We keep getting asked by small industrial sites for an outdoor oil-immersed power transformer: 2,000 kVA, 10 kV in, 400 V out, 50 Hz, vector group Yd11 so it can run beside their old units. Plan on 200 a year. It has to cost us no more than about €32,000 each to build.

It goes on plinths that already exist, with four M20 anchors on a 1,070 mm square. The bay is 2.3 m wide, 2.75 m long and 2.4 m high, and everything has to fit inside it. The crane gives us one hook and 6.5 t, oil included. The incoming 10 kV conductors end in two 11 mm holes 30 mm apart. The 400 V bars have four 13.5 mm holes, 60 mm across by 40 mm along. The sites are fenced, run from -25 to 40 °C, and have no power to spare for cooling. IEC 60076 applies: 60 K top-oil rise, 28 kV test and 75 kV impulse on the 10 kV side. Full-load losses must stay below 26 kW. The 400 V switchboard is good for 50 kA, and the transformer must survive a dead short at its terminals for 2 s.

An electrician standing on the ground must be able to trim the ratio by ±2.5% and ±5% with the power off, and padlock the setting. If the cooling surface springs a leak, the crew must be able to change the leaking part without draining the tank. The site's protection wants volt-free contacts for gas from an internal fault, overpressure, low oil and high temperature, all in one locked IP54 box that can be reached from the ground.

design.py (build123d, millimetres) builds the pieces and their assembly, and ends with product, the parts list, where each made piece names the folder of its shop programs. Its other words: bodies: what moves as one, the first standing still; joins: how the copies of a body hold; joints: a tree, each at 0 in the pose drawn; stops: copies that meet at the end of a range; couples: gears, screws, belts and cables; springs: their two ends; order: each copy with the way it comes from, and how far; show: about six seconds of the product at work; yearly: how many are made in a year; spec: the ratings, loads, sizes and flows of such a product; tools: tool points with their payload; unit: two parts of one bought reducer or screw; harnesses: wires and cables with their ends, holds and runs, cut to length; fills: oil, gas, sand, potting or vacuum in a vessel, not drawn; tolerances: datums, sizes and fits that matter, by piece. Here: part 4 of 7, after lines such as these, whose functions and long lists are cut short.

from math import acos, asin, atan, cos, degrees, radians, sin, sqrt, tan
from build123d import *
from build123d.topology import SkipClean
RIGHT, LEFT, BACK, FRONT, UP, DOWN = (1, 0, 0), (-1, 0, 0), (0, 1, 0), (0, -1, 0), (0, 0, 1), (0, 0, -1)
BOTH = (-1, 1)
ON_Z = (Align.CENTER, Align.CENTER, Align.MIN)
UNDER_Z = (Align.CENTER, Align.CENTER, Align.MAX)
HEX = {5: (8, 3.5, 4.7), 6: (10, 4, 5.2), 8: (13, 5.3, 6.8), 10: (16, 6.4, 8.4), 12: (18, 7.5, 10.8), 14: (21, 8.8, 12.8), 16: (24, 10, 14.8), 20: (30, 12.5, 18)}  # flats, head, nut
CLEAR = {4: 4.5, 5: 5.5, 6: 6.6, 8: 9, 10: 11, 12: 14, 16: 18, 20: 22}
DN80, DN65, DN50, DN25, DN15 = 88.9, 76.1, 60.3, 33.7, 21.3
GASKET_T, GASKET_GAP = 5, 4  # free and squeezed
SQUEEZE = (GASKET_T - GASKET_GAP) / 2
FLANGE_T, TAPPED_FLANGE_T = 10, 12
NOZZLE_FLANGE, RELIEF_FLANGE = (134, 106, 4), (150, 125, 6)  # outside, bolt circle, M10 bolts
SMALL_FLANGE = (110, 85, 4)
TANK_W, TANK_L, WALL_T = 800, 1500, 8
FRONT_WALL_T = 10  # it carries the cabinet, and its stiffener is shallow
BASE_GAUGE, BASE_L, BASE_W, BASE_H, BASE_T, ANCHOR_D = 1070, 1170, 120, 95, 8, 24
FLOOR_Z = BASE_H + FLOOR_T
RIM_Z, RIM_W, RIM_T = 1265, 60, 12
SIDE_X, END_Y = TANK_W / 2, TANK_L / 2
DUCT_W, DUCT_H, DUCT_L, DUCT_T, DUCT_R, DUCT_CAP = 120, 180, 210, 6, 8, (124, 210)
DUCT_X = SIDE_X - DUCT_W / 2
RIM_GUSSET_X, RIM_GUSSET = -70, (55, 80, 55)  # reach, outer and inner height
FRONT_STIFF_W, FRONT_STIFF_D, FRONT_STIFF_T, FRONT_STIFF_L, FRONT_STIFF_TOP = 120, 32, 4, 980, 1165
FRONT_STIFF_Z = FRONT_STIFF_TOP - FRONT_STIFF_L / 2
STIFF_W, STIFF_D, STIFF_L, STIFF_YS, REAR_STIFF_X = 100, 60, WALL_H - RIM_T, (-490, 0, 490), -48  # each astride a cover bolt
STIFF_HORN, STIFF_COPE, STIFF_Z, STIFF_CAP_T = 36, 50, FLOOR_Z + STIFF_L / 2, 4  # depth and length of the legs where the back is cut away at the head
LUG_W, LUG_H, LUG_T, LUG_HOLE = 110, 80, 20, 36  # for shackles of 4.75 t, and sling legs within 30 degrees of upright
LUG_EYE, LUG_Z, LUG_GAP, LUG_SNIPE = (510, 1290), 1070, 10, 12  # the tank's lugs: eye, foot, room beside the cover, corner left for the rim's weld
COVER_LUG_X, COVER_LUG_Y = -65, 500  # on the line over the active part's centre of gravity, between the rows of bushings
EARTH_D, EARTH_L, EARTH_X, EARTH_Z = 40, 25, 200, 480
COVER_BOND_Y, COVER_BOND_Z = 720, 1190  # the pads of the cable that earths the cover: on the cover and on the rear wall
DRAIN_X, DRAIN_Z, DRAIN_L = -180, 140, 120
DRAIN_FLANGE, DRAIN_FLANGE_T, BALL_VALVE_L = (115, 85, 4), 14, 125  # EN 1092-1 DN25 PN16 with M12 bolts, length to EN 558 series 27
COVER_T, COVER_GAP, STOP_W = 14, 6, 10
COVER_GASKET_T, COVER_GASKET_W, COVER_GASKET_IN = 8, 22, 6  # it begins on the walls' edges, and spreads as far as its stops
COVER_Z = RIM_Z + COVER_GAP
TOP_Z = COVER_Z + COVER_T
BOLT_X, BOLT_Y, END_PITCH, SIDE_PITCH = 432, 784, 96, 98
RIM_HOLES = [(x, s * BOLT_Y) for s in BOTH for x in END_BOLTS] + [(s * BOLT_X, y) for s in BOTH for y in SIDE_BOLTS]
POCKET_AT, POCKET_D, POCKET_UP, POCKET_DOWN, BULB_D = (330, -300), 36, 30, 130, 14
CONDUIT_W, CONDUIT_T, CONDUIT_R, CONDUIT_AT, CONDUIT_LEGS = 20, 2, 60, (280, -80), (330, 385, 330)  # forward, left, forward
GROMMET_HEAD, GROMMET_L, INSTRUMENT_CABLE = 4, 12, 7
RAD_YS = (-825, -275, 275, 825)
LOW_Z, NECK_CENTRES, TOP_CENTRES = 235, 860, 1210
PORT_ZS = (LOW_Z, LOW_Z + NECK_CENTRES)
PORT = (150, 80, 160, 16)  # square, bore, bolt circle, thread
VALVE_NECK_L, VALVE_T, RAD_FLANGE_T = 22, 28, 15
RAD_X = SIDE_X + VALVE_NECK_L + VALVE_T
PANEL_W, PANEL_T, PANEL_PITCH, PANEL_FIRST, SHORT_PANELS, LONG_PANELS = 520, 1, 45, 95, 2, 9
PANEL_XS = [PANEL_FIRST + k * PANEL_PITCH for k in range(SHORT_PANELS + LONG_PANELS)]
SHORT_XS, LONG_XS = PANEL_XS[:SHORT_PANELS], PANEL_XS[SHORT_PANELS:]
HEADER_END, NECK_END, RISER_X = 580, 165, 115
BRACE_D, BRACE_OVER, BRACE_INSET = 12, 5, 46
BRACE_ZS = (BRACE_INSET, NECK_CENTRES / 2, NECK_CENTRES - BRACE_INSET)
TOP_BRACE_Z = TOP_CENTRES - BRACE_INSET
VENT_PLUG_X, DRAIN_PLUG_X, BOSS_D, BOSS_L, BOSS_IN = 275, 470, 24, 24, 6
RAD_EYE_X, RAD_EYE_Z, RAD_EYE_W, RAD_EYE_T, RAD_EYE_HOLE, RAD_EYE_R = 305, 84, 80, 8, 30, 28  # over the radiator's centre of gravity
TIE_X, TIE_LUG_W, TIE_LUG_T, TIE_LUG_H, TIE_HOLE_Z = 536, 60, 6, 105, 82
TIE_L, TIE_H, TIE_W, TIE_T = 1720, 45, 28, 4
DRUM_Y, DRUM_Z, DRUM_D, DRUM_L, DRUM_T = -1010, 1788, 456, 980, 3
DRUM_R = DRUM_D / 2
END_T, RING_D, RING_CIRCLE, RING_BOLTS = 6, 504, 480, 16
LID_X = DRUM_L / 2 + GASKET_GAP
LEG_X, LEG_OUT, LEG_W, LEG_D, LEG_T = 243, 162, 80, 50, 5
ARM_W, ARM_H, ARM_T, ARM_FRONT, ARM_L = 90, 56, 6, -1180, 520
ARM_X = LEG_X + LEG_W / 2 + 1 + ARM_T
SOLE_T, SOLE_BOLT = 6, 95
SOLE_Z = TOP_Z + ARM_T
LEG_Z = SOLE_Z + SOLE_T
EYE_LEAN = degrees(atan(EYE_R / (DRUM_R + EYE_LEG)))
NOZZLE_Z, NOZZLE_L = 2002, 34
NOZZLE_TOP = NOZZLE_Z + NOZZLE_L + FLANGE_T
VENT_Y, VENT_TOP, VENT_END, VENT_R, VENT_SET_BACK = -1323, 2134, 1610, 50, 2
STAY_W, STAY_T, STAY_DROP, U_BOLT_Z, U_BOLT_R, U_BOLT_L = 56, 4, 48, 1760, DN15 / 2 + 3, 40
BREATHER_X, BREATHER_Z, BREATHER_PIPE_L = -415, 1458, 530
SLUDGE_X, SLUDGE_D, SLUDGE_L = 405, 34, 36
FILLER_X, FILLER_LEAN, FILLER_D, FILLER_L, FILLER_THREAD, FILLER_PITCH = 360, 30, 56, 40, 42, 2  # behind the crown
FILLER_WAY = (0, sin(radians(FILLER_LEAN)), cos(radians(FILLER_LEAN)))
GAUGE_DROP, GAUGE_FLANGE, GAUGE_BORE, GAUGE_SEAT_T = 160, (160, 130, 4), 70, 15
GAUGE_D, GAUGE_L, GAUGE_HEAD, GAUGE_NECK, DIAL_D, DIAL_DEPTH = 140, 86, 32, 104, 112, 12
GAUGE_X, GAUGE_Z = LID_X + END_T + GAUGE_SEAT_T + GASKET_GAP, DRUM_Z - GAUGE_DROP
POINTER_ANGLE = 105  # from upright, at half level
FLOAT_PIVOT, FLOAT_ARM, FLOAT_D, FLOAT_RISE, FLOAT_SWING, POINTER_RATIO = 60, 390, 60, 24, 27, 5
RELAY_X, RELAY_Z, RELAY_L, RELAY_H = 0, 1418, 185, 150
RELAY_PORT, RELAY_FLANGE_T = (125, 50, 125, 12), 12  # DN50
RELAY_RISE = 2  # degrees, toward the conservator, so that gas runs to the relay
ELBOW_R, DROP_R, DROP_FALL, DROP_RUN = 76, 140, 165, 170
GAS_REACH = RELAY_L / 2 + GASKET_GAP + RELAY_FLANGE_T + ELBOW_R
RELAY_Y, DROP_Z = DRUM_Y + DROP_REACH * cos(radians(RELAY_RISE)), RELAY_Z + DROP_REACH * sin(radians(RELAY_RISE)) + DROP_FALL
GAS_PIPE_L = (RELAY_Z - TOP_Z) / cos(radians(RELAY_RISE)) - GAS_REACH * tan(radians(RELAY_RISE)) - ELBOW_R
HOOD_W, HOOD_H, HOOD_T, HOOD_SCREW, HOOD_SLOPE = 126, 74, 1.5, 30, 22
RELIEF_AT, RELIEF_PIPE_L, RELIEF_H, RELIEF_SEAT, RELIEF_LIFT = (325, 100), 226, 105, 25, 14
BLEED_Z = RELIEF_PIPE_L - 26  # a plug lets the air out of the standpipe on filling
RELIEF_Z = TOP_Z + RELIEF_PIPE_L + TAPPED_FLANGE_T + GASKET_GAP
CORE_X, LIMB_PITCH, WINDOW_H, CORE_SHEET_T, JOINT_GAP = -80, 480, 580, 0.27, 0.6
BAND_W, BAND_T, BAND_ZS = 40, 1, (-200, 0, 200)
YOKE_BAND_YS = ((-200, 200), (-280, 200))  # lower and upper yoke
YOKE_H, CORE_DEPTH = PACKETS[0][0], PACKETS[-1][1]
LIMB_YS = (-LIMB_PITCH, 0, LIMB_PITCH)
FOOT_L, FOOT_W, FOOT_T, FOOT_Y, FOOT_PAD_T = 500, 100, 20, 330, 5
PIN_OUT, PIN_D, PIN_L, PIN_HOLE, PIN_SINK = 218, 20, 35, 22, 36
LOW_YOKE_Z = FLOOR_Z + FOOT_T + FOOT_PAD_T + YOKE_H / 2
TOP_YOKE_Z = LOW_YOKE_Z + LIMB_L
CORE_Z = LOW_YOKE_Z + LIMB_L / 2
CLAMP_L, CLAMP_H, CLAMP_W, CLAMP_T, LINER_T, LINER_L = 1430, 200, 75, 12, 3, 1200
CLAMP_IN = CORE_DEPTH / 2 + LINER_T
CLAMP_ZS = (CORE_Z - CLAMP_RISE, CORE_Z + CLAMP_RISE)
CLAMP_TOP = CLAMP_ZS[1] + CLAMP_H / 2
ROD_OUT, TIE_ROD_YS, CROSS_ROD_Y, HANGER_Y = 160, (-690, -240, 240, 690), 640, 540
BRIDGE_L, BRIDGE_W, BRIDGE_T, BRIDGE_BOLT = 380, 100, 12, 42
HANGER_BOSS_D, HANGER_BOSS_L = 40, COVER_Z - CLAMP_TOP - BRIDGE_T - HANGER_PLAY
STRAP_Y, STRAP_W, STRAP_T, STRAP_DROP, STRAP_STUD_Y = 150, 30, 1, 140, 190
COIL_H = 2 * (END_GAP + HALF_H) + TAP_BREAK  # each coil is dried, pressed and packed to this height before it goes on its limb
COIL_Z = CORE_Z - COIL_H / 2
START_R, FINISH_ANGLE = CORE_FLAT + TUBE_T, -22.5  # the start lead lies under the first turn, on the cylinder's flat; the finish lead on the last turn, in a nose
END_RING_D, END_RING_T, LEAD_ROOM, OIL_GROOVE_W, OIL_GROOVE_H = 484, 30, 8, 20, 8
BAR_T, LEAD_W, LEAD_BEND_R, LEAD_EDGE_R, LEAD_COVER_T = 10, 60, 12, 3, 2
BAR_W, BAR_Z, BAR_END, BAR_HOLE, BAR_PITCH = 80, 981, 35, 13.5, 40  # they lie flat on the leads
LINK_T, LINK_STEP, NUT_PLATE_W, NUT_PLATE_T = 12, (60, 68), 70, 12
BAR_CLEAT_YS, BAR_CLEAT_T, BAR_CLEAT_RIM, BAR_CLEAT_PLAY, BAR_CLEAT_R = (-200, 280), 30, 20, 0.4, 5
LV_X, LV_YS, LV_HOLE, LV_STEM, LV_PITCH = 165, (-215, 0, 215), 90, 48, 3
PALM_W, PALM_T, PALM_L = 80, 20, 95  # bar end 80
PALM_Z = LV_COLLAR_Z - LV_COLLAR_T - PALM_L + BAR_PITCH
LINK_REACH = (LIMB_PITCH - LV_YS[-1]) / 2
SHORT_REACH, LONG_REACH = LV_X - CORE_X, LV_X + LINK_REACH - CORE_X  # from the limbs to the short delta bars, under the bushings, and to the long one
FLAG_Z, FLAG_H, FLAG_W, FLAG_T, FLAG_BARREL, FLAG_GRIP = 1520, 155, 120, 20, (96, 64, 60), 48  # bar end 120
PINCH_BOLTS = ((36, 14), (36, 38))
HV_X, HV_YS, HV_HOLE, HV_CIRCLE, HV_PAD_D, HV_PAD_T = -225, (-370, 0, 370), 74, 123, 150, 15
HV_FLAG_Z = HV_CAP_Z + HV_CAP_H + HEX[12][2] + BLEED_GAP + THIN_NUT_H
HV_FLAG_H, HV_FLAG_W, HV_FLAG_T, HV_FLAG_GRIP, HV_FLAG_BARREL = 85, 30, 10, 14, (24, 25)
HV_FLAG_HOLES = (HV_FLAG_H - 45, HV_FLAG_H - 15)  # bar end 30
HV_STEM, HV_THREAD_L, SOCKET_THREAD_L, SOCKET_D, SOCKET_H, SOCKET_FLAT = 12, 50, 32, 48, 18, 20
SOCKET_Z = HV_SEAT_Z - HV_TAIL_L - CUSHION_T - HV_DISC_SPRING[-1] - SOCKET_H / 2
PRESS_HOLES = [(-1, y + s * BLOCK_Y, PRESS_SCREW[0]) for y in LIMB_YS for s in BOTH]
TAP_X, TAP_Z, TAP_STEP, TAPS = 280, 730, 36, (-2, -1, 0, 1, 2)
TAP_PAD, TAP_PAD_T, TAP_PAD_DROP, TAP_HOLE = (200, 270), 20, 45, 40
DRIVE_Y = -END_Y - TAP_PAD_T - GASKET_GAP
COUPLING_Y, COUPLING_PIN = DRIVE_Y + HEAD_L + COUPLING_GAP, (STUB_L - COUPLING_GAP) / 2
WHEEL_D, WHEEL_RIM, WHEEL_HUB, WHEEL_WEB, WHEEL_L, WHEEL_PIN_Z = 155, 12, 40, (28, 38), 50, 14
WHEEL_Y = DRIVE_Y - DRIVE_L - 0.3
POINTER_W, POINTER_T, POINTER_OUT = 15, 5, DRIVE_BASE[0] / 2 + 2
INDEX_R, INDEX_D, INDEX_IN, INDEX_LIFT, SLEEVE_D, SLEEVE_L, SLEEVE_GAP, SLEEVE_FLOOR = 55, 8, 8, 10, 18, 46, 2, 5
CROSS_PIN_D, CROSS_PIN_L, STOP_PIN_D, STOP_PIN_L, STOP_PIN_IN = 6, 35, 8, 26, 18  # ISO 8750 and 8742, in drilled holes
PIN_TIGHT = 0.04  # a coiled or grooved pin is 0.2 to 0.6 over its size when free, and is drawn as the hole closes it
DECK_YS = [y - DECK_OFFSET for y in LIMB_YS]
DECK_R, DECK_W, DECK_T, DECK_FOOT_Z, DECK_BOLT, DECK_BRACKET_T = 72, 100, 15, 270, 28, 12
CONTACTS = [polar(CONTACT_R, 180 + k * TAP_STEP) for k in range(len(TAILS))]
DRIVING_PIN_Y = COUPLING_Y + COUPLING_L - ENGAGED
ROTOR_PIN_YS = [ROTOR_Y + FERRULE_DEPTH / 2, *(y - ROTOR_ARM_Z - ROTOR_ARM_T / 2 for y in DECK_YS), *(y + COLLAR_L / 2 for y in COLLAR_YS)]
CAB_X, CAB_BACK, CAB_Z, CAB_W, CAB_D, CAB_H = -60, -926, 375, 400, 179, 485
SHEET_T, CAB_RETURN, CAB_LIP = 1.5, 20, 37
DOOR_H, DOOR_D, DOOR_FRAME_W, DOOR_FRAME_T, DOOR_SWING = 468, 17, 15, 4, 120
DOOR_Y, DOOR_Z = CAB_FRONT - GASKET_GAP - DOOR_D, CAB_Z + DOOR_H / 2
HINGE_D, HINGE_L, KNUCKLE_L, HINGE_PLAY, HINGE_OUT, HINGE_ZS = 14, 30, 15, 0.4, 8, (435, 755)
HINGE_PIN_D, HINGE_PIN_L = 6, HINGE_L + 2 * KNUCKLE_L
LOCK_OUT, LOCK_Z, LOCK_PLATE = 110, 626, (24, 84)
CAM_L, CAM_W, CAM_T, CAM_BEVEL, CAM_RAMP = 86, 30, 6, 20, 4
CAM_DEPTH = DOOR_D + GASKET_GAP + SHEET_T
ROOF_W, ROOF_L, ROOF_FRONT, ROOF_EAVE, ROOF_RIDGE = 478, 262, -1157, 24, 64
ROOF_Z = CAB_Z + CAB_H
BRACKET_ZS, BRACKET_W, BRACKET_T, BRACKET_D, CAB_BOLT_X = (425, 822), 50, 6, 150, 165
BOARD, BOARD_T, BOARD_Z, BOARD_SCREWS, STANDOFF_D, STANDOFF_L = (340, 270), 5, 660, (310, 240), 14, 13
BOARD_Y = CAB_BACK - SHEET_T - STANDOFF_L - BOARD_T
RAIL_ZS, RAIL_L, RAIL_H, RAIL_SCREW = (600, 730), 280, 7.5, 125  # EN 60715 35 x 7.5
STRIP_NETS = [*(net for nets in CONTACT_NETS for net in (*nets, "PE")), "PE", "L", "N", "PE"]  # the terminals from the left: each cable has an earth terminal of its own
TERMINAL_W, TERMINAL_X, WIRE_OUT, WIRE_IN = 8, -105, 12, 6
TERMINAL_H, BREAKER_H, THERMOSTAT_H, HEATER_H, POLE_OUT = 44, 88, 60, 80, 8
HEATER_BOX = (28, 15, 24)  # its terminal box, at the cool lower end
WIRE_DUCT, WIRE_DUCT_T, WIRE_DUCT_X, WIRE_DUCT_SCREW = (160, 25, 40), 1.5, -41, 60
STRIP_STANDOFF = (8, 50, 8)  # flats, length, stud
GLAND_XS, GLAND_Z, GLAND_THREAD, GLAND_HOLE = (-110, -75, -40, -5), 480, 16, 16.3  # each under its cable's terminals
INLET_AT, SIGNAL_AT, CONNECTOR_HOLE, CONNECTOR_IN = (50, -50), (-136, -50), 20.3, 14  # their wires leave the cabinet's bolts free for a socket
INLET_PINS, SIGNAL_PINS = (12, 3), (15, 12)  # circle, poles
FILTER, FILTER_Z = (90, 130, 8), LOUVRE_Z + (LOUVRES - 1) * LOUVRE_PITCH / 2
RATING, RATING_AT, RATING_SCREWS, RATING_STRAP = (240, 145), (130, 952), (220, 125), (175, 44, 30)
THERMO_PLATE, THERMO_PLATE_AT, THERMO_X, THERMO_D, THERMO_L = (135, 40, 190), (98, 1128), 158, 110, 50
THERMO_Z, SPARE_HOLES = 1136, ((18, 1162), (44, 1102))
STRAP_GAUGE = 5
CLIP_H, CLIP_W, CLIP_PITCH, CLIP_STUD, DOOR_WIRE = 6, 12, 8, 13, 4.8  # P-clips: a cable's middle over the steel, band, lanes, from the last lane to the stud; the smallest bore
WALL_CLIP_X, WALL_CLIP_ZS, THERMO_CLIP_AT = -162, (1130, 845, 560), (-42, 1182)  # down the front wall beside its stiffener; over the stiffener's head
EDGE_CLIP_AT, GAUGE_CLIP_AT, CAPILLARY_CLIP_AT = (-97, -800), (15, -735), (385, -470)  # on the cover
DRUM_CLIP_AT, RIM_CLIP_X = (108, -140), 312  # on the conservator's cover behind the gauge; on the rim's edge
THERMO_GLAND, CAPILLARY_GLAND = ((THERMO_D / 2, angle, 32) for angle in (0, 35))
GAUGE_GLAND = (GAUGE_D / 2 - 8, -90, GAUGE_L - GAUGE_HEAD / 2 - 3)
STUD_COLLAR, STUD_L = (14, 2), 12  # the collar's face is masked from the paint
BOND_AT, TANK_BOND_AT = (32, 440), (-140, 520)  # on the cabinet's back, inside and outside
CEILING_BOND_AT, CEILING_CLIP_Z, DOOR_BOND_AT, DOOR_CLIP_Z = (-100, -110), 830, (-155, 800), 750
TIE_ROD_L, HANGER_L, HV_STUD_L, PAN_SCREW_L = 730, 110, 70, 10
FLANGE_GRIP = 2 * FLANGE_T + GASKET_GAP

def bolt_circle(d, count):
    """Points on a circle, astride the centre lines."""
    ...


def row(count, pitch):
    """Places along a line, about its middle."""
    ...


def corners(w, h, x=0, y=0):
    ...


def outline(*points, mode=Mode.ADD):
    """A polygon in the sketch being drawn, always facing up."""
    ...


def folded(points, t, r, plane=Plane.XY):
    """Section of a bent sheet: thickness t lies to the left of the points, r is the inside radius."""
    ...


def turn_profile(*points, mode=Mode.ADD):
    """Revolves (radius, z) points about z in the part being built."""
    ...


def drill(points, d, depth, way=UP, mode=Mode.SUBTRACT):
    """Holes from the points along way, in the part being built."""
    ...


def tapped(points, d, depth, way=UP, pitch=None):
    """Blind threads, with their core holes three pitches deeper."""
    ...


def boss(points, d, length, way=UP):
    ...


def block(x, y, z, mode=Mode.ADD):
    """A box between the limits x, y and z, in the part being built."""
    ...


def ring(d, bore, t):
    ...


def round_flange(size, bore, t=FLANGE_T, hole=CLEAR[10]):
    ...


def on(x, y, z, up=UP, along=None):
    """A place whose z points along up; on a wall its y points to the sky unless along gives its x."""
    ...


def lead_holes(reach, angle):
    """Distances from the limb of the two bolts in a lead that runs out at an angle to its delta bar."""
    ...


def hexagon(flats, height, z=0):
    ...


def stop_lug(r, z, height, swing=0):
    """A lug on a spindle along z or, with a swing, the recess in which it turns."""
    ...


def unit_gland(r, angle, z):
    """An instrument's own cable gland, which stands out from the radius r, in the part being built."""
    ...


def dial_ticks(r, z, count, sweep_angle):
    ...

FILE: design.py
def make_gauge_case():
    flange = round_flange(GAUGE_FLANGE, 0)
    reach = [(40 * sin(radians(FLOAT_RISE + s * FLOAT_SWING)), -FLOAT_PIVOT - 40 * cos(radians(FLOAT_RISE + s * FLOAT_SWING))) for s in BOTH]
    with BuildPart() as p:
        add(flange)
        Cylinder(GAUGE_NECK / 2, GAUGE_L, align=ON_Z)
        boss([(0, 0, GAUGE_L)], GAUGE_D, GAUGE_HEAD, DOWN)
        chamfer(p.edges().group_by(Axis.Z)[-1], 3)
        boss([(0, 0, 0)], 40, FLOAT_PIVOT + 20, DOWN)
        unit_gland(*GAUGE_GLAND)
        boss([(GAUGE_NECK / 2 - 5, -15, GAUGE_L - GAUGE_HEAD / 2 - 3)], 20, 65, RIGHT)  # the low-level switch's sleeve
        boss([(x, y, GAUGE_L) for x, y in bolt_circle(DIAL_D + 16, 6)], 5, 1.5)  # bezel screws
        drill([(0, 0, GAUGE_L)], DIAL_D, DIAL_DEPTH, DOWN)
        drill([(0, 0, GAUGE_L)], DIAL_D + 10, 4, DOWN)
        with Locations(Rot(0, 0, POINTER_ANGLE)):
            dial_ticks(44, GAUGE_L - DIAL_DEPTH, 11, 2 * FLOAT_SWING * POINTER_RATIO)
        drill([(0, 0, GAUGE_L)], 6.1, GAUGE_L + FLOAT_PIVOT - 11.5, DOWN)
        with BuildSketch(Plane.YZ):  # the fork in which the float arm swings
            outline((0, -FLOAT_PIVOT), *reach)
            offset(amount=3)
            with Locations((0, -FLOAT_PIVOT)):
                Circle(10.5)
        extrude(amount=5.1, both=True, mode=Mode.SUBTRACT)
        drill([(-15, 0, -FLOAT_PIVOT)], 6.1, 30, RIGHT)
    return p.part


def make_gauge_pointer():
    """The outer magnet's spindle ends at the unpierced wall, close to the float's gear."""
    with BuildPart() as p:
        with BuildSketch():
            outline((0, 48), (-6, 0), (-3, -18), (3, -18), (6, 0))
            Circle(8)
        extrude(amount=2)
        Cylinder(3, GAUGE_L - DIAL_DEPTH + FLOAT_PIVOT - 10.5, align=UNDER_Z)
    return p.part


def make_gauge_float():
    with BuildPart() as p:
        boss([(-5, 0, 0)], 20, 10, RIGHT)
        boss([(-14.9, 0, 0)], 6, 29.8, RIGHT)
        block((-3, 3), (-3, 3), (-FLOAT_ARM, -5))
        boss([(-15, 0, -FLOAT_ARM)], FLOAT_D, 30, RIGHT)
    return p.part


def make_gauge_glass():
    return ring(DIAL_D + 8, 0, 3)


def make_thermometer():
    with BuildPart() as p:
        Cylinder(THERMO_D / 2, THERMO_L, align=ON_Z)
        chamfer(p.edges().group_by(Axis.Z)[-1], 3)
        unit_gland(*THERMO_GLAND)
        unit_gland(*CAPILLARY_GLAND)
        drill([(0, 0, THERMO_L)], THERMO_D - 14, 10, DOWN)
        drill([(0, 0, THERMO_L)], THERMO_D - 9, 4, DOWN)
        dial_ticks(38, THERMO_L - 10, 13, 270)
        block((-1.5, 1.5), (-10, 28), (THERMO_L - 10, THERMO_L - 7))
        Cylinder(5, 16, align=UNDER_Z)
    return p.part


def make_thermometer_glass():
    return ring(THERMO_D - 10, 0, 3)


def make_thermometer_probe():
    with BuildPart() as p:
        turn_profile((0, -140), (BULB_D / 2, -140), (BULB_D / 2, -14), (10, -14), (10, 0), (0, 0))
        hexagon(27, 12)
    return p.part


def make_hinge_pin_half():
    """Holds the pin below and above the door's knuckle, so that the door can't be lifted off."""
    with BuildPart() as p:
        boss([(0, 0, -KNUCKLE_L)], HINGE_D, HINGE_PIN_L)
        block((3, HINGE_OUT), (2, 16), (-KNUCKLE_L, HINGE_L + KNUCKLE_L))
        drill([(0, 0, 0)], HINGE_D + 2 * HINGE_PLAY, HINGE_L + HINGE_PLAY)
        drill([(0, 0, -KNUCKLE_L)], HINGE_PIN_D, HINGE_PIN_L)
    return p.part


def make_hinge_socket_half():
    """Its heel meets the other half's leaf when the door is wide open."""
    with BuildPart() as p:
        Cylinder(HINGE_D / 2, HINGE_L, align=ON_Z)
        block((3, HINGE_OUT), (-HINGE_OUT - 14, -2), (0, HINGE_L))
        with Locations(Rot(0, 0, DOOR_SWING)):
            block((-3, 3), (4, 14), (0, HINGE_L))
        drill([(0, 0, 0)], HINGE_PIN_D + 0.2, HINGE_L)
    return p.part


def make_hinge_pin():
    with BuildPart() as p:
        Cylinder((HINGE_PIN_D + PIN_TIGHT) / 2, HINGE_PIN_L, align=ON_Z)
        chamfer(p.edges().filter_by(GeomType.CIRCLE), 0.5)
    return p.part


def make_lock_housing():
    width, length = LOCK_PLATE
    with BuildPart() as p:
        with BuildSketch():
            SlotCenterPoint((0, (width - length) / 2), (0, 0), width)
        extrude(amount=4)
        Cylinder(8, CAM_DEPTH - 0.2, align=UNDER_Z)
        drill([(0, 0, 4)], 12.1, CAM_DEPTH + 4, DOWN)
        stop_lug(9, 1, 3, -90)
    return p.part


def make_lock_handle():
    with BuildPart() as p:
        with BuildSketch(Plane.XY.offset(4.1)):
            SlotCenterPoint((0, -22), (0, 0), 15)
            Circle(10)
        extrude(amount=8)
        boss([(0, 0, -CAM_DEPTH)], 12, CAM_DEPTH + 5)
        stop_lug(9, 1.5, 3)
        block((-3.5, 3.5), (-3.5, 3.5), (0.2 - CAM_DEPTH - CAM_T, -CAM_DEPTH))
        drill([(0, 0, -CAM_DEPTH - CAM_T)], 5, 14)
        block((-0.75, 0.75), (-4, 4), (9, 13), Mode.SUBTRACT)  # keyway
    return p.part


def make_earth_stud():
    """One ring lug lies on its bare collar."""
    d, t = STUD_COLLAR
    with BuildPart() as p:
        turn_profile((0, 0), (d / 2, 0), (d / 2, t), (3, t), (3, t + STUD_L), (0, t + STUD_L))
    return p.part


def make_din_rail():
    with BuildPart() as p:
        with BuildSketch(Plane.YZ):
            half = [(13.5, 0), (13.5, RAIL_H - 1), (17.5, RAIL_H - 1), (17.5, RAIL_H), (12.5, RAIL_H), (12.5, 1)]
            outline(*half, *[(-y, z) for y, z in half[::-1]])
        extrude(amount=RAIL_L / 2, both=True)
        with BuildSketch():
            with GridLocations(25, 0, 11, 1):
                SlotOverall(15, 5.3)
        extrude(amount=1, mode=Mode.SUBTRACT)
    return p.part


def rail_device(width, *half):
    """Body of the (y, z) half outline on a DIN foot; z = 0 lies on the rail's lips."""
    half = [(17.6, 0), (17.6, -1.1), (16.5, -1.1), (17.6, -4), (half[0][0], -4), *half]
    with BuildPart() as p:
        with BuildSketch(Plane.YZ):
            outline(*half, *[(-y, z) for y, z in half[::-1]])
        extrude(amount=width / 2, both=True)
    return p.part


def screw_clamps(xs, height, face):
    """Wire mouths above and below, and the wells of their screws in the face, in the device being built."""
    for s in BOTH:
        drill([(x, s * height / 2, WIRE_OUT) for x in xs], 5, WIRE_IN, (0, -s, 0))
        drill([(x, s * (height / 2 - WIRE_IN), face) for x in xs], 5.5, 6, DOWN)


def terminal_set(earth):
    """The strip's earth terminals, or its others, each in its place."""
    body = rail_device(TERMINAL_W - 0.2, (TERMINAL_H / 2, 32), (10, 32), (10, 40))
    with BuildPart() as terminal:
        add(body)
        screw_clamps([0], TERMINAL_H, 32)
    with BuildPart() as p:
        with Locations(*[(k * TERMINAL_W, 0) for k, net in enumerate(STRIP_NETS) if (net == "PE") == earth]):
            add(terminal.part)
    return p.part


def make_terminal_block():
    return terminal_set(earth=False)


def make_earth_terminal():
    """Their feet are screwed tight on the rail, which joins them."""
    return terminal_set(earth=True)


def make_end_stop():
    return rail_device(TERMINAL_W - 0.2, (TERMINAL_H / 2, 14), (10, 28))


def make_heater_breaker():
    body = rail_device(36, (BREAKER_H / 2, 44), (22.5, 44), (22.5, 62))
    with BuildPart() as p:
        add(body)
        block((-15, 15), (0, 8), (62, 72))  # toggle
        screw_clamps([-POLE_OUT, POLE_OUT], BREAKER_H, 44)
    return p.part


def make_thermostat():
    body = rail_device(33, (THERMOSTAT_H / 2, 36))
    with BuildPart() as p:
        add(body)
        boss([(0, 0, 36)], 22, 5)  # dial
        block((-0.75, 0.75), (-7, 7), (39, 41), Mode.SUBTRACT)
        screw_clamps([0], THERMOSTAT_H, 36)
    return p.part


def make_cabinet_heater():
    body = rail_device(60, (HEATER_H / 2, 50))
    with BuildPart() as p:
        add(body)
        with Locations((0, 0, 50)):
            with GridLocations(11, 0, 5, 1):
                Box(7, HEATER_H, 30, align=UNDER_Z, mode=Mode.SUBTRACT)
        with Locations((0, -HEATER_H / 2)):
            Box(*HEATER_BOX, align=(Align.CENTER, Align.MAX, Align.MIN))
        drill([(x, -HEATER_H / 2 - HEATER_BOX[1], WIRE_OUT) for x in row(3, TERMINAL_W)], 5, WIRE_IN, BACK)  # push-in clamps
    return p.part


def make_wiring_duct():
    """Slotted at the terminals' pitch; its fingers curl in over the wires."""
    (length, width, depth), t = WIRE_DUCT, WIRE_DUCT_T
    half = [(width / 2, 0), (width / 2, depth), (width / 4, depth)]
    with BuildPart() as p:
        extrude(folded([(-y, z) for y, z in half[::-1]] + half, t, t / 3, Plane.YZ), length / 2, both=True)
        with Locations((0, 0, RAIL_H)):
            with GridLocations(TERMINAL_W, 0, length // TERMINAL_W - 1, 1):
                Box(TERMINAL_W / 2, 2 * width, depth, align=ON_Z, mode=Mode.SUBTRACT)
        drill([(s * WIRE_DUCT_SCREW, 0, 0) for s in BOTH], CLEAR[5], t)
    return p.part


def make_strip_standoff():
    flats, length, stud = STRIP_STANDOFF
    with BuildPart() as p:
        hexagon(flats, length)
        boss([(0, 0, 0)], 5, stud, DOWN)
        tapped([(0, 0, length)], 5, PAN_SCREW_L, DOWN)
    return p.part


def make_duct_lid():
    """Its barbs snap in behind the duct's fingers."""
    (length, width, _), t = WIRE_DUCT, WIRE_DUCT_T
    mouth = width / 4 - 0.1
    half = [(mouth - 1, 0), (mouth - 1, -3 * t), (mouth, -3 * t), (mouth + 0.7, -t), (mouth, -t), (mouth, 0), (width / 2, 0), (width / 2, t)]
    with BuildPart() as p:
        with BuildSketch(Plane.YZ):
            outline(*half, *[(-y, z) for y, z in half[::-1]])
        extrude(amount=length / 2, both=True)
    return p.part


def panel_connector(pins, pin_d, cavity_d):
    """Its M20 neck goes up through the panel and takes the wires; the pins stand in a shroud below."""
    with BuildPart() as p:
        turn_profile((0, CONNECTOR_IN), (10, CONNECTOR_IN), (10, 0), (11.5, 0), (11.5, -24), (9.5, -24), (9.5, -8), (0, -8))
        hexagon(25, 5, -5)
        boss([(x, y, -8) for x, y in bolt_circle(*pins)], pin_d, 10, DOWN)
        drill([(x, y, CONNECTOR_IN) for x, y in bolt_circle(*pins)], cavity_d, WIRE_IN, DOWN)
    return p.part


def make_mains_inlet():
    return panel_connector(INLET_PINS, 2, 5)


def make_signal_connector():
    return panel_connector(SIGNAL_PINS, 1, 3)


def make_louvre_filter():
    with BuildPart() as p:
        Box(*FILTER, align=ON_Z)
    return p.part


def make_cable_clip(d, count=1):
    """Rubber-lined P-clip; the cables run along x. Its stud is welded on before painting, and the band is closed once the cables lie."""
    lanes = row(count, CLIP_PITCH)
    stud = lanes[-1] + CLIP_STUD
    with BuildPart() as p:
        with Locations((0, 0, CLIP_H)):
            Box(CLIP_W, 2 * lanes[-1] + d + 4, d + 4)
        fillet(p.edges().filter_by(Axis.X), d / 2 + 1.5)
        block((-CLIP_W / 2, CLIP_W / 2), (lanes[0], stud + CLIP_W / 2), (0, 2))
        with BuildSketch(Plane((0, stud, 2))):
            RegularPolygon(HEX[5][0] / 2, 6, major_radius=False)
        extrude(amount=HEX[5][2])
        boss([(0, stud, 0)], 5, 10)
        drill([(-CLIP_W / 2, y, CLIP_H) for y in lanes], d, CLIP_W, RIGHT)
    return p.part


def make_conduit_grommet():
    plug = CONDUIT_W - 2 * CONDUIT_T + SQUEEZE
    with BuildPart() as p:
        Box(CONDUIT_W - 1, CONDUIT_W - 1, GROMMET_HEAD, align=ON_Z)
        Box(plug, plug, GROMMET_L, align=UNDER_Z)
        fillet(p.edges().filter_by(Axis.Z), 1)
        drill([(0, 0, GROMMET_HEAD)], INSTRUMENT_CABLE, GROMMET_HEAD + GROMMET_L, DOWN)
    return p.part


def make_cable_gland():
    with BuildPart() as p:
        turn_profile((0, -8), (8, -8), (8, 0), (7.6, 0), (7.6, 5.5), (10.6, 5.5), (10.6, 19), (7.6, 25), (0, 25))
        hexagon(19, 3.5)
        drill([(0, 0, -8)], 8, 33)
    return p.part


# ================================================================ Where the copies stand


def each(frames, *places):
    return [frame * place for frame in frames for place in places]


def lifted(frames, *zs):
    return each(frames, *[Pos(0, 0, z) for z in zs])


def pattern(frames, points, z=0):
    return each(frames, *[Pos(x, y, z) for x, y in points])


def behind(bolts, grip):
    """Nuts or washers on the far side of what the bolts pass through."""
    return each(bolts, on(0, 0, -grip, DOWN))


def front_wall(x, z, out=0, along=None):
    return on(x, -END_Y - out, z, FRONT, along)


def tap_axis(y):
    return on(TAP_X, y, TAP_Z, FRONT)


def in_cabinet(x, y, z):
    return on(CAB_X + x, y, z, FRONT)


def cabinet_side(side, out, z):
    return on(CAB_X + side * (CAB_W / 2 - SHEET_T), CAB_BACK - out, z, (-side, 0, 0))


TURNS = [Rot(0, 0, 0), Rot(0, 0, 180)]
QUARTERS = [(sx, sy) for sy in BOTH for sx in BOTH]
DUCTS = [on(sx * DUCT_X, sy * END_Y, z, (0, sy, 0), (sx, 0, 0)) for sx, sy in QUARTERS for z in PORT_ZS]
STIFFENERS = each(TURNS, *[on(SIDE_X, y, STIFF_Z, RIGHT, UP) for y in STIFF_YS]) + [on(REAR_STIFF_X, END_Y, STIFF_Z, BACK, UP)]
FRONT_STIFFENER = [front_wall(RIM_GUSSET_X, FRONT_STIFF_Z, along=UP)]
EARTH_PADS = [*(on(s * EARTH_X, END_Y, EARTH_Z, BACK) for s in BOTH), on(EARTH_X, END_Y, COVER_BOND_Z, BACK), Pos(EARTH_X, COVER_BOND_Y, TOP_Z)]
DRAIN = [on(DRAIN_X, END_Y + DRAIN_L + DRAIN_FLANGE_T, DRAIN_Z, BACK)]
DRAIN_VALVE = Pos(DRAIN_X, END_Y + DRAIN_L + DRAIN_FLANGE_T + GASKET_GAP + BALL_VALVE_L / 2, DRAIN_Z)
DRAIN_BLANK = each([DRAIN_VALVE], on(0, BALL_VALVE_L / 2 + GASKET_GAP, 0, FRONT))
RADIATORS = each(TURNS, *[Pos(RAD_X, y, LOW_Z) for y in RAD_YS])
PORTS = each(RADIATORS, *[on(0, 0, z, RIGHT) for z in (0, NECK_CENTRES)])
PORT_VALVES = each(RADIATORS, *[on(-VALVE_T / 2, 0, z, UP, BACK) for z in (0, NECK_CENTRES)])
TIE_LUGS = each(RADIATORS, on(TIE_X, 0, 0, RIGHT, FRONT), on(TIE_X, 0, TOP_CENTRES, RIGHT))
DRUM = [Pos(0, DRUM_Y, DRUM_Z)]
PLUG_BOSSES = each(RADIATORS, on(DRAIN_PLUG_X, 0, BOSS_IN - DN80 / 2, DOWN), Pos(VENT_PLUG_X, 0, TOP_CENTRES + DN80 / 2 - BOSS_IN))
SLUDGE_BOSS = each(DRUM, on(SLUDGE_X, 0, DRUM_T + 1 - DRUM_R, DOWN))
BLEED_BOSS = each([Pos(*RELIEF_AT, TOP_Z)], on(0, DN80 / 2 - BOSS_IN, BLEED_Z, BACK))
FILLER = lifted(each(DRUM, on(FILLER_X, 0, 0, FILLER_WAY)), DRUM_R - BOSS_IN)
LID = each(DRUM, on(LID_X, 0, 0, RIGHT))
GAUGE = [on(GAUGE_X, DRUM_Y, GAUGE_Z, RIGHT)]
BREATHER = [on(BREATHER_X, DRUM_Y, BREATHER_Z, DOWN)]
VENT = [on(0, VENT_Y, VENT_END, DOWN)]
NOZZLE, RELIEF = [Pos(0, DRUM_Y, NOZZLE_TOP)], [Pos(*RELIEF_AT, RELIEF_Z)]
CONDUIT = Pos(*CONDUIT_AT, TOP_Z + CONDUIT_W / 2)
RELAY = Pos(RELAY_X, RELAY_Y, RELAY_Z) * Rot(-RELAY_RISE, 0, 0)
RELAY_VALVE = RELAY * on(0, -(RELAY_L + VALVE_T) / 2, 0, DOWN, LEFT)
RELAY_FLANGES = each([RELAY], on(0, -RELAY_L / 2 - VALVE_T, 0, FRONT), on(0, RELAY_L / 2 + GASKET_GAP, 0, BACK))
HOODS = [RELAY * Pos(0, 0, RELAY_H), Pos(*RELIEF_AT, RELIEF_Z + RELIEF_H)]
COILS = [Pos(CORE_X, y, COIL_Z) for y in LIMB_YS]
PRESS_POINTS = [Pos(CORE_X + side * ROD_OUT, y, COIL_Z + COIL_H + END_RING_T) for side in BOTH for _, y, _ in PRESS_HOLES]
FEET = [Pos(CORE_X, s * FOOT_Y, FLOOR_Z) for s in BOTH]
HANGERS = [Pos(x, y, CLAMP_TOP) for x, y in corners(2 * ROD_OUT, 2 * HANGER_Y, CORE_X)]
CROSS_RODS = [on(CORE_X + CLAMP_IN + CLAMP_T, s * CROSS_ROD_Y, z, RIGHT) for z in CLAMP_ZS for s in BOTH]
TIE_RODS = [Pos(CORE_X + s * ROD_OUT, y, CORE_Z) for s in BOTH for y in TIE_ROD_YS]
LINERS = [on(CORE_X + s * CORE_DEPTH / 2, 0, z, (s, 0, 0)) for z in CLAMP_ZS for s in (1, -1)]
BRIDGES = [on(CORE_X, s * (HANGER_Y - BRIDGE_BOLT / 2), CLAMP_TOP, UP, (s, 0, 0)) for s in BOTH]
CLEATS = [on(CORE_X - ROD_OUT, y, CLAMP_TOP - CLAMP_T, DOWN) for y in HV_YS]
BAR_CLEATS = [Pos(CORE_X + ROD_OUT, y, CLAMP_TOP - CLAMP_H + CLAMP_T) for y in BAR_CLEAT_YS]
EARTH_STRAP = [Pos(CORE_X - ROD_OUT, STRAP_Y, CLAMP_TOP)]
FINISHES = each(COILS, Rot(0, 0, FINISH_ANGLE))
HV = [Pos(HV_X, y, 0) for y in HV_YS]
HV_TERMINALS = each(HV, on(0, 0, HV_FLAG_Z, UP, FRONT))
LV = [Pos(LV_X, y, 0) for y in LV_YS]
LV_PALMS = [on(LV_X, y, 0, UP, way) for y, way in zip(LV_YS, (FRONT, BACK, RIGHT))]  # each faces the way its link goes
LINE_LUGS = each(HV, on(0, -SOCKET_FLAT, SOCKET_Z, FRONT))
DECKS = [tap_axis(y) for y in DECK_YS]
DRIVE, WHEEL = [tap_axis(DRIVE_Y)], [tap_axis(WHEEL_Y)]
SLEEVE = pattern(WHEEL, [(INDEX_R, 0)], SLEEVE_GAP)
ROOF = [Pos(CAB_X, ROOF_FRONT + ROOF_L / 2, ROOF_Z)]
LOCK = [in_cabinet(LOCK_OUT, DOOR_Y, LOCK_Z)]
MOUNTING_PLATE = [in_cabinet(0, BOARD_Y + BOARD_T, BOARD_Z)]
RAILS = [in_cabinet(0, BOARD_Y, z) for z in RAIL_ZS]
GLANDS = [on(CAB_X + x, CAB_BACK, GLAND_Z, BACK) for x in GLAND_XS]
CONNECTORS = [Pos(CAB_X + x, CAB_BACK + y, CAB_Z) for x, y in (INLET_AT, SIGNAL_AT)]
TERMINAL_STRIP = pattern(RAILS[:1], [(TERMINAL_X, 0)], RAIL_H)
WIRING_DUCT = [in_cabinet(WIRE_DUCT_X, BOARD_Y, BOARD_Z)]
BOND_STUDS = [
    in_cabinet(BOND_AT[0], CAB_BACK - SHEET_T, BOND_AT[1]), on(CAB_X + DOOR_BOND_AT[0], DOOR_Y + SHEET_T, DOOR_BOND_AT[1], BACK),
    on(CAB_X + TANK_BOND_AT[0], CAB_BACK, TANK_BOND_AT[1], BACK), on(CAB_X + TANK_BOND_AT[0], BRACKET_T - END_Y - BRACKET_D, BRACKET_ZS[0], BACK),
    on(CORE_X - ROD_OUT, STRAP_STUD_Y, COVER_Z, DOWN), on(CAB_X + CEILING_BOND_AT[0], CAB_BACK + CEILING_BOND_AT[1], ROOF_Z - SHEET_T, DOWN),
]
THERMOMETER = [front_wall(THERMO_X, THERMO_Z, THERMO_PLATE[1])]
RATING_PLATE = [front_wall(*RATING_AT, RATING_STRAP[1])]

COVER_BOLTS = [Pos(x, y, TOP_Z + ARM_T * (y < 0 and 0 < ARM_X - abs(x) < ARM_W)) for x, y in RIM_HOLES]
PIPE_BOLTS = pattern(behind(BREATHER + VENT, FLANGE_T), bolt_circle(*SMALL_FLANGE[1:]))
NOZZLE_BOLTS = pattern(NOZZLE, bolt_circle(*NOZZLE_FLANGE[1:]), GASKET_GAP + FLANGE_T)
TIE_BOLTS = pattern(TIE_LUGS, [(0, TIE_HOLE_Z)], TIE_LUG_T)
LID_BOLTS = pattern(LID, bolt_circle(RING_CIRCLE, RING_BOLTS), END_T)
SOLE_BOLTS = [Pos(x, y, LEG_Z) for x, y in corners(2 * LEG_X, 2 * SOLE_BOLT, 0, DRUM_Y)]
RELAY_BOLTS = pattern(RELAY_FLANGES, bolt_circle(RELAY_PORT[2], 4), RELAY_FLANGE_T)
LEAD_BOLTS = [
    bolt
    for leads, reach, angle in ((COILS[:2], SHORT_REACH, 0), (FINISHES[1:], SHORT_REACH, FINISH_ANGLE), (COILS[2:], LONG_REACH, 0), (FINISHES[:1], LONG_REACH, FINISH_ANGLE))
    for bolt in pattern(leads, [(r, 0) for r in lead_holes(reach, angle)], BAR_Z + BAR_T - COIL_Z)
]
LINK_HEADS, LINK_FEET = each(LV_PALMS, on(PALM_T / 2 + LINK_T, 0, PALM_Z, RIGHT)), pattern(LV_PALMS, [(LINK_REACH, 0)], BAR_Z + BAR_T + LINK_T)
FLAG_BOLTS = each(LV, *[on(x, -FLAG_BARREL[1] / 2, FLAG_Z + z, FRONT) for x, z in PINCH_BOLTS])
LINE_BOLTS = each(HV_TERMINALS, *[on(0, -HV_FLAG_T / 2, z, FRONT) for z in HV_FLAG_HOLES])
DECK_BOLTS = pattern(DECKS, [(s * DECK_BOLT, DECK_FOOT_Z - TAP_Z) for s in BOTH])
CONTACT_STUDS = pattern(DECKS, CONTACTS)
SHAFT_PINS = [on(TAP_X - CROSS_PIN_L / 2, y, TAP_Z, RIGHT) for y in (DRIVING_PIN_Y, *ROTOR_PIN_YS, COUPLING_Y + COUPLING_PIN, WHEEL_Y - WHEEL_PIN_Z)]
CABINET_BOLTS = [in_cabinet(s * CAB_BOLT_X, CAB_BACK - SHEET_T, z) for z in BRACKET_ZS for s in BOTH]

PLACES = {
    # tank
    "Tank floor": [Pos(0, 0, BASE_H)],
    "Base channel": [Pos(0, s * BASE_GAUGE / 2, 0) for s in BOTH],
    "Side wall": each(TURNS, on(SIDE_X - WALL_T, 0, FLOOR_Z, RIGHT)),
    "Front wall": [front_wall(0, FLOOR_Z, -FRONT_WALL_T)],
    "Rear wall": [on(0, END_Y - WALL_T, FLOOR_Z, BACK)],
    "Side rim": each(TURNS, Pos(SIDE_X, 0, RIM_Z - RIM_T)),
    "End rim": each(TURNS, Pos(0, END_Y, RIM_Z - RIM_T)),
    "End gasket stop": each(TURNS, Pos(0, BOLT_Y, RIM_Z)),
    "Side gasket stop": each(TURNS, on(BOLT_X, 0, RIM_Z, UP, BACK)),
    "Oil duct": DUCTS,
    "Duct cap": lifted(DUCTS, DUCT_L),
    "Duct gusset": [
        place
        for sx, sy in QUARTERS
        for place in (
            on(sx * DUCT_X, sy * END_Y, PORT_ZS[0] + DUCT_H / 2, (sy, 0, 0), (0, sy, 0)),
            on(sx * DUCT_X, sy * END_Y, PORT_ZS[1] - DUCT_H / 2, (-sy, 0, 0), (0, sy, 0)),
            on(sx * (SIDE_X - DUCT_W), sy * END_Y, PORT_ZS[1], (0, 0, sx * sy), (0, sy, 0)),
        )
    ],
    "Rim gusset": each(TURNS, on(RIM_GUSSET_X, -END_Y, RIM_Z - RIM_T, RIGHT, FRONT)),
    "Wall stiffener": STIFFENERS,
    "Stiffener cap": each(STIFFENERS, on(STIFF_L / 2 - STIFF_COPE, 0, 0, RIGHT)),
    "Lifting lug": each(TURNS, *[on(SIDE_X, s * (STIFF_YS[-1] + (STIFF_W + LUG_T) / 2), LUG_Z, FRONT) for s in BOTH]),
    "Locating pin": pattern(FEET, [(s * PIN_OUT, 0) for s in BOTH]),
    "Earth pad": EARTH_PADS,
    "Earth bolt": lifted(EARTH_PADS, EARTH_L),
    "Drain pipe": lifted(DRAIN, -DRAIN_L - DRAIN_FLANGE_T),
    "Drain flange": lifted(DRAIN, -DRAIN_FLANGE_T),
    "Drain blank": lifted(DRAIN_BLANK, -DRAIN_FLANGE_T),
    "Drain gasket": lifted(DRAIN + DRAIN_BLANK, -SQUEEZE),
    "Pipe flange": lifted(BREATHER, -FLANGE_T),
    "Blank flange": lifted(VENT, GASKET_GAP),
    "Pipe gasket": lifted(BREATHER + VENT, -SQUEEZE),
    "Pipe stop ring": DRAIN + DRAIN_BLANK + BREATHER + VENT,
    "Drain bolt": pattern(behind(DRAIN + DRAIN_BLANK, DRAIN_FLANGE_T), bolt_circle(*DRAIN_FLANGE[1:])),
    "Pipe bolt": PIPE_BOLTS,
    "Pipe nut": behind(PIPE_BOLTS, FLANGE_GRIP),
    "Drain valve body": [DRAIN_VALVE],
    "Drain valve ball": [DRAIN_VALVE],
    "Tap pad": [tap_axis(-END_Y)],
    "Tap pointer": [on(TAP_X - POINTER_OUT, -END_Y - TAP_PAD_T, TAP_Z, UP, LEFT)],
    "Cabinet bracket": [front_wall(CAB_X, z, along=UP) for z in BRACKET_ZS],
    "Front stiffener": FRONT_STIFFENER,
    "Front stiffener cap": each(FRONT_STIFFENER, *[on(s * FRONT_STIFF_L / 2, 0, 0, (s, 0, 0)) for s in BOTH]),
    "Wall clip": [front_wall(WALL_CLIP_X, z, along=UP) for z in WALL_CLIP_ZS],
    "Edge clip": [on(*EDGE_CLIP_AT, TOP_Z, UP, FRONT)],
    "Single clip": [
        front_wall(*THERMO_CLIP_AT), Pos(*GAUGE_CLIP_AT, TOP_Z), on(*CAPILLARY_CLIP_AT, TOP_Z, UP, BACK),
        LID[0] * on(*DRUM_CLIP_AT, END_T, UP, FRONT), front_wall(RIM_CLIP_X, RIM_Z - RIM_T / 2, RIM_W, DOWN),
    ],
    "Rating bracket": [front_wall(RATING_AT[0] + s * RATING_SCREWS[0] / 2, RATING_AT[1]) for s in BOTH],
    "Rating plate": RATING_PLATE,
    "Rating screw": pattern(RATING_PLATE, corners(*RATING_SCREWS), SHEET_T),
    "Thermometer bracket": [front_wall(*THERMO_PLATE_AT)],
    "Thermometer": THERMOMETER,
    "Thermometer glass": lifted(THERMOMETER, THERMO_L - 4),
    "Thermometer nut": behind(THERMOMETER, STRAP_GAUGE),
    # cover
    "Tank cover": [Pos(0, 0, COVER_Z)],
    "Cover lug": [on(COVER_LUG_X, s * COVER_LUG_Y, TOP_Z, RIGHT) for s in BOTH],
    "Cover gasket": [Pos(0, 0, RIM_Z + (COVER_GAP - COVER_GASKET_T) / 2)],
    "Cover bolt": COVER_BOLTS,
    "Cover nut": [on(x, y, RIM_Z - RIM_T, DOWN) for x, y in RIM_HOLES],
    "LV plate": [Pos(LV_X, 0, COVER_Z)],
    "HV pad": lifted(HV, TOP_Z),
    "Hanger boss": lifted(HANGERS, COVER_Z - HANGER_BOSS_L - CLAMP_TOP),
    "Thermometer pocket": [Pos(*POCKET_AT, TOP_Z)],
    "Thermometer probe": [Pos(*POCKET_AT, TOP_Z + POCKET_UP)],
    "Right arm": [Pos(ARM_X, ARM_FRONT, TOP_Z)],
    "Left arm": [Pos(-ARM_X, ARM_FRONT, TOP_Z)],
    "Gas pipe": [RELAY * Pos(0, GAS_REACH, -ELBOW_R - GAS_PIPE_L)],
    "Pipe elbow": [RELAY * on(0, GAS_REACH - ELBOW_R, -ELBOW_R, RIGHT)],
    "Relay flange": RELAY_FLANGES,
    "Relay gasket": lifted(RELAY_FLANGES[:1], -GASKET_GAP - SQUEEZE, -VALVE_T - SQUEEZE),
    "Gas pipe gasket": lifted(RELAY_FLANGES[1:], -GASKET_GAP - SQUEEZE),
    "Relay stop ring": lifted(RELAY_FLANGES[1:], -GASKET_GAP),
    "Relay valve body": [RELAY_VALVE],
    "Relay valve disc": [RELAY_VALVE],
    "Gas relay": [RELAY],
    "Relay valve bolt": RELAY_BOLTS[:4] + behind(RELAY_BOLTS[:4], 2 * RELAY_FLANGE_T + VALVE_T),
    "Relay bolt": RELAY_BOLTS[4:],
    "Relay nut": behind(RELAY_BOLTS[4:], 2 * RELAY_FLANGE_T + GASKET_GAP),
    "Relief pipe": [Pos(*RELIEF_AT, TOP_Z)],
    "Relief flange": lifted(RELIEF, -GASKET_GAP - TAPPED_FLANGE_T),
    "Relief gasket": lifted(RELIEF, -GASKET_GAP - SQUEEZE),
    "Relief stop ring": lifted(RELIEF + GAUGE, -GASKET_GAP),
    "Relief bolt": pattern(RELIEF, bolt_circle(*RELIEF_FLANGE[1:]), FLANGE_T),
    "Relief valve body": RELIEF,
    "Relief valve disc": lifted(RELIEF, RELIEF_SEAT),
    "Cable conduit": [CONDUIT],
    "Conduit grommet": each([CONDUIT], on(0, 0, 0, BACK), on(-CONDUIT_LEGS[1], -sum(CONDUIT_LEGS[::2]), 0, FRONT)),
    "Rain hood": HOODS[:1],
    "Relief hood": HOODS[1:],
    "Hood screw": pattern(HOODS, [(s * HOOD_SCREW, 0) for s in BOTH], HOOD_T),
    # radiators
    "Long panel half": each(RADIATORS, *[on(x, 0, TOP_CENTRES / 2, (s, 0, 0)) for x in LONG_XS for s in BOTH]),
    "Short panel half": each(RADIATORS, *[on(x, 0, NECK_CENTRES / 2, (s, 0, 0)) for x in SHORT_XS for s in BOTH]),
    "Lower header": lifted(PORTS[::2], RAD_FLANGE_T),
    "Neck header": lifted(PORTS[1::2], RAD_FLANGE_T),
    "Top header": each(RADIATORS, on(RISER_X, 0, TOP_CENTRES, RIGHT)),
    "Header riser": each(RADIATORS, Pos(RISER_X, 0, NECK_CENTRES)),
    "Header cap": each(RADIATORS, on(HEADER_END, 0, 0, RIGHT), on(NECK_END, 0, NECK_CENTRES, RIGHT), on(HEADER_END, 0, TOP_CENTRES, RIGHT)),
    "Radiator flange": PORTS,
    "Long brace": each(RADIATORS, *[on(PANEL_XS[0] - BRACE_OVER, s * PANEL_W / 2, z, RIGHT, (0, s, 0)) for s in BOTH for z in BRACE_ZS]),
    "Short brace": each(RADIATORS, *[on(LONG_XS[0] - BRACE_OVER, s * PANEL_W / 2, TOP_BRACE_Z, RIGHT, (0, s, 0)) for s in BOTH]),
    "Plug boss": PLUG_BOSSES + BLEED_BOSS,
    "Screw plug": lifted(PLUG_BOSSES + BLEED_BOSS, BOSS_L) + lifted(SLUDGE_BOSS, SLUDGE_L),
    "Radiator eye": each(RADIATORS, on(RAD_EYE_X, 0, TOP_CENTRES, RIGHT)),
    "Tie lug": TIE_LUGS,
    "Tie bar": each(TURNS, *[Pos(RAD_X + TIE_X, 0, LOW_Z + z) for z in (-TIE_HOLE_Z, TOP_CENTRES + TIE_HOLE_Z)]),
    "Tie bolt": TIE_BOLTS,
    "Tie nut": behind(TIE_BOLTS, TIE_LUG_T + TIE_T),
    "Radiator valve body": PORT_VALVES,
    "Radiator valve disc": PORT_VALVES,
    "Port gasket": lifted(PORTS, -GASKET_GAP - SQUEEZE),
    "Port nut": pattern(PORTS, bolt_circle(PORT[2], 4), RAD_FLANGE_T),
    # conservator
    "Drum shell": DRUM,
    "Drum end": each(DRUM, on(-DRUM_L / 2, 0, 0, LEFT)),
    "Drum ring": lifted(LID, -GASKET_GAP - FLANGE_T),
    "Drum gasket": lifted(LID, -GASKET_GAP - SQUEEZE),
    "Drum stop ring": lifted(LID, -GASKET_GAP),
    "Drum cover": LID,
    "Drum bolt": LID_BOLTS,
    "Drum saddle": each(DRUM, *[on(s * LEG_X, 0, 0, RIGHT) for s in BOTH]),
    "Drum leg": [on(s * LEG_X, DRUM_Y - s * LEG_OUT, LEG_Z, UP, (s, 0, 0)) for s in BOTH],
    "Mirrored drum leg": [on(-s * LEG_X, DRUM_Y - s * LEG_OUT, LEG_Z, UP, (s, 0, 0)) for s in BOTH],
    "Leg sole": [Pos(s * LEG_X, DRUM_Y, SOLE_Z) for s in BOTH],
    "Sole bolt": SOLE_BOLTS,
    "Sole nut": behind(SOLE_BOLTS, SOLE_T + ARM_T),
    "Drum eye": each(DRUM, *[on(s * LEG_X, 0, DRUM_R * cos(radians(EYE_LEAN)), UP, BACK) for s in BOTH]),
    "Drum nozzle": [Pos(0, DRUM_Y, NOZZLE_Z)],
    "Nozzle flange": lifted(NOZZLE, -FLANGE_T),
    "Nozzle gasket": lifted(NOZZLE, -SQUEEZE),
    "Nozzle stop ring": NOZZLE,
    "Nozzle bolt": NOZZLE_BOLTS,
    "Nozzle nut": behind(NOZZLE_BOLTS, FLANGE_GRIP),
    "Nozzle lid": lifted(NOZZLE, GASKET_GAP),
    "Vent pipe": lifted(NOZZLE, GASKET_GAP + VENT_SET_BACK),
    "Vent flange": lifted(VENT, -FLANGE_T),
    "Pipe stay": each(DRUM, Pos(0, -DRUM_R, 0)),
    "U bolt": [on(0, VENT_Y + U_BOLT_L, U_BOLT_Z, FRONT)],
    "U bolt nut": [on(s * U_BOLT_R, VENT_Y + DN15 / 2 + STAY_T, U_BOLT_Z, BACK) for s in BOTH],
    "Drop pipe": [Pos(RELAY_X, DRUM_Y, DROP_Z)],
    "Sludge boss": SLUDGE_BOSS,
    "Filler neck": FILLER,
    "Filler plug": lifted(FILLER, FILLER_L),
    "Breather pipe": behind(BREATHER, FLANGE_T),
    "Breather": behind(BREATHER, -GASKET_GAP),
    "Gauge seat": lifted(GAUGE, -GASKET_GAP - GAUGE_SEAT_T),
    "Gauge gasket": lifted(GAUGE, -GASKET_GAP - SQUEEZE),
    "Gauge case": GAUGE,
    "Gauge pointer": each(GAUGE, Pos(0, 0, GAUGE_L - DIAL_DEPTH + 1) * Rot(0, 0, POINTER_ANGLE)),
    "Gauge float": each(GAUGE, Pos(0, 0, -FLOAT_PIVOT) * Rot(FLOAT_RISE, 0, 0)),
    "Gauge glass": lifted(GAUGE, GAUGE_L - 4),
    "Gauge bolt": pattern(GAUGE, bolt_circle(*GAUGE_FLANGE[1:]), FLANGE_T),
    # core
    "Core yoke": [on(CORE_X, 0, LOW_YOKE_Z, FRONT), on(CORE_X, 0, TOP_YOKE_Z, FRONT, LEFT)],
    "Outer limb": [on(CORE_X, s * LIMB_PITCH, CORE_Z, UP, (s, 0, 0)) for s in BOTH],
    "Centre limb": [Pos(CORE_X, 0, CORE_Z)],
    "Limb band": [Pos(CORE_X, y, CORE_Z + z) for y in LIMB_YS for z in BAND_ZS],
    "Yoke band": [on(CORE_X, y, z, way, RIGHT) for z, way, ys in zip(CLAMP_ZS, (BACK, FRONT), YOKE_BAND_YS) for y in ys],
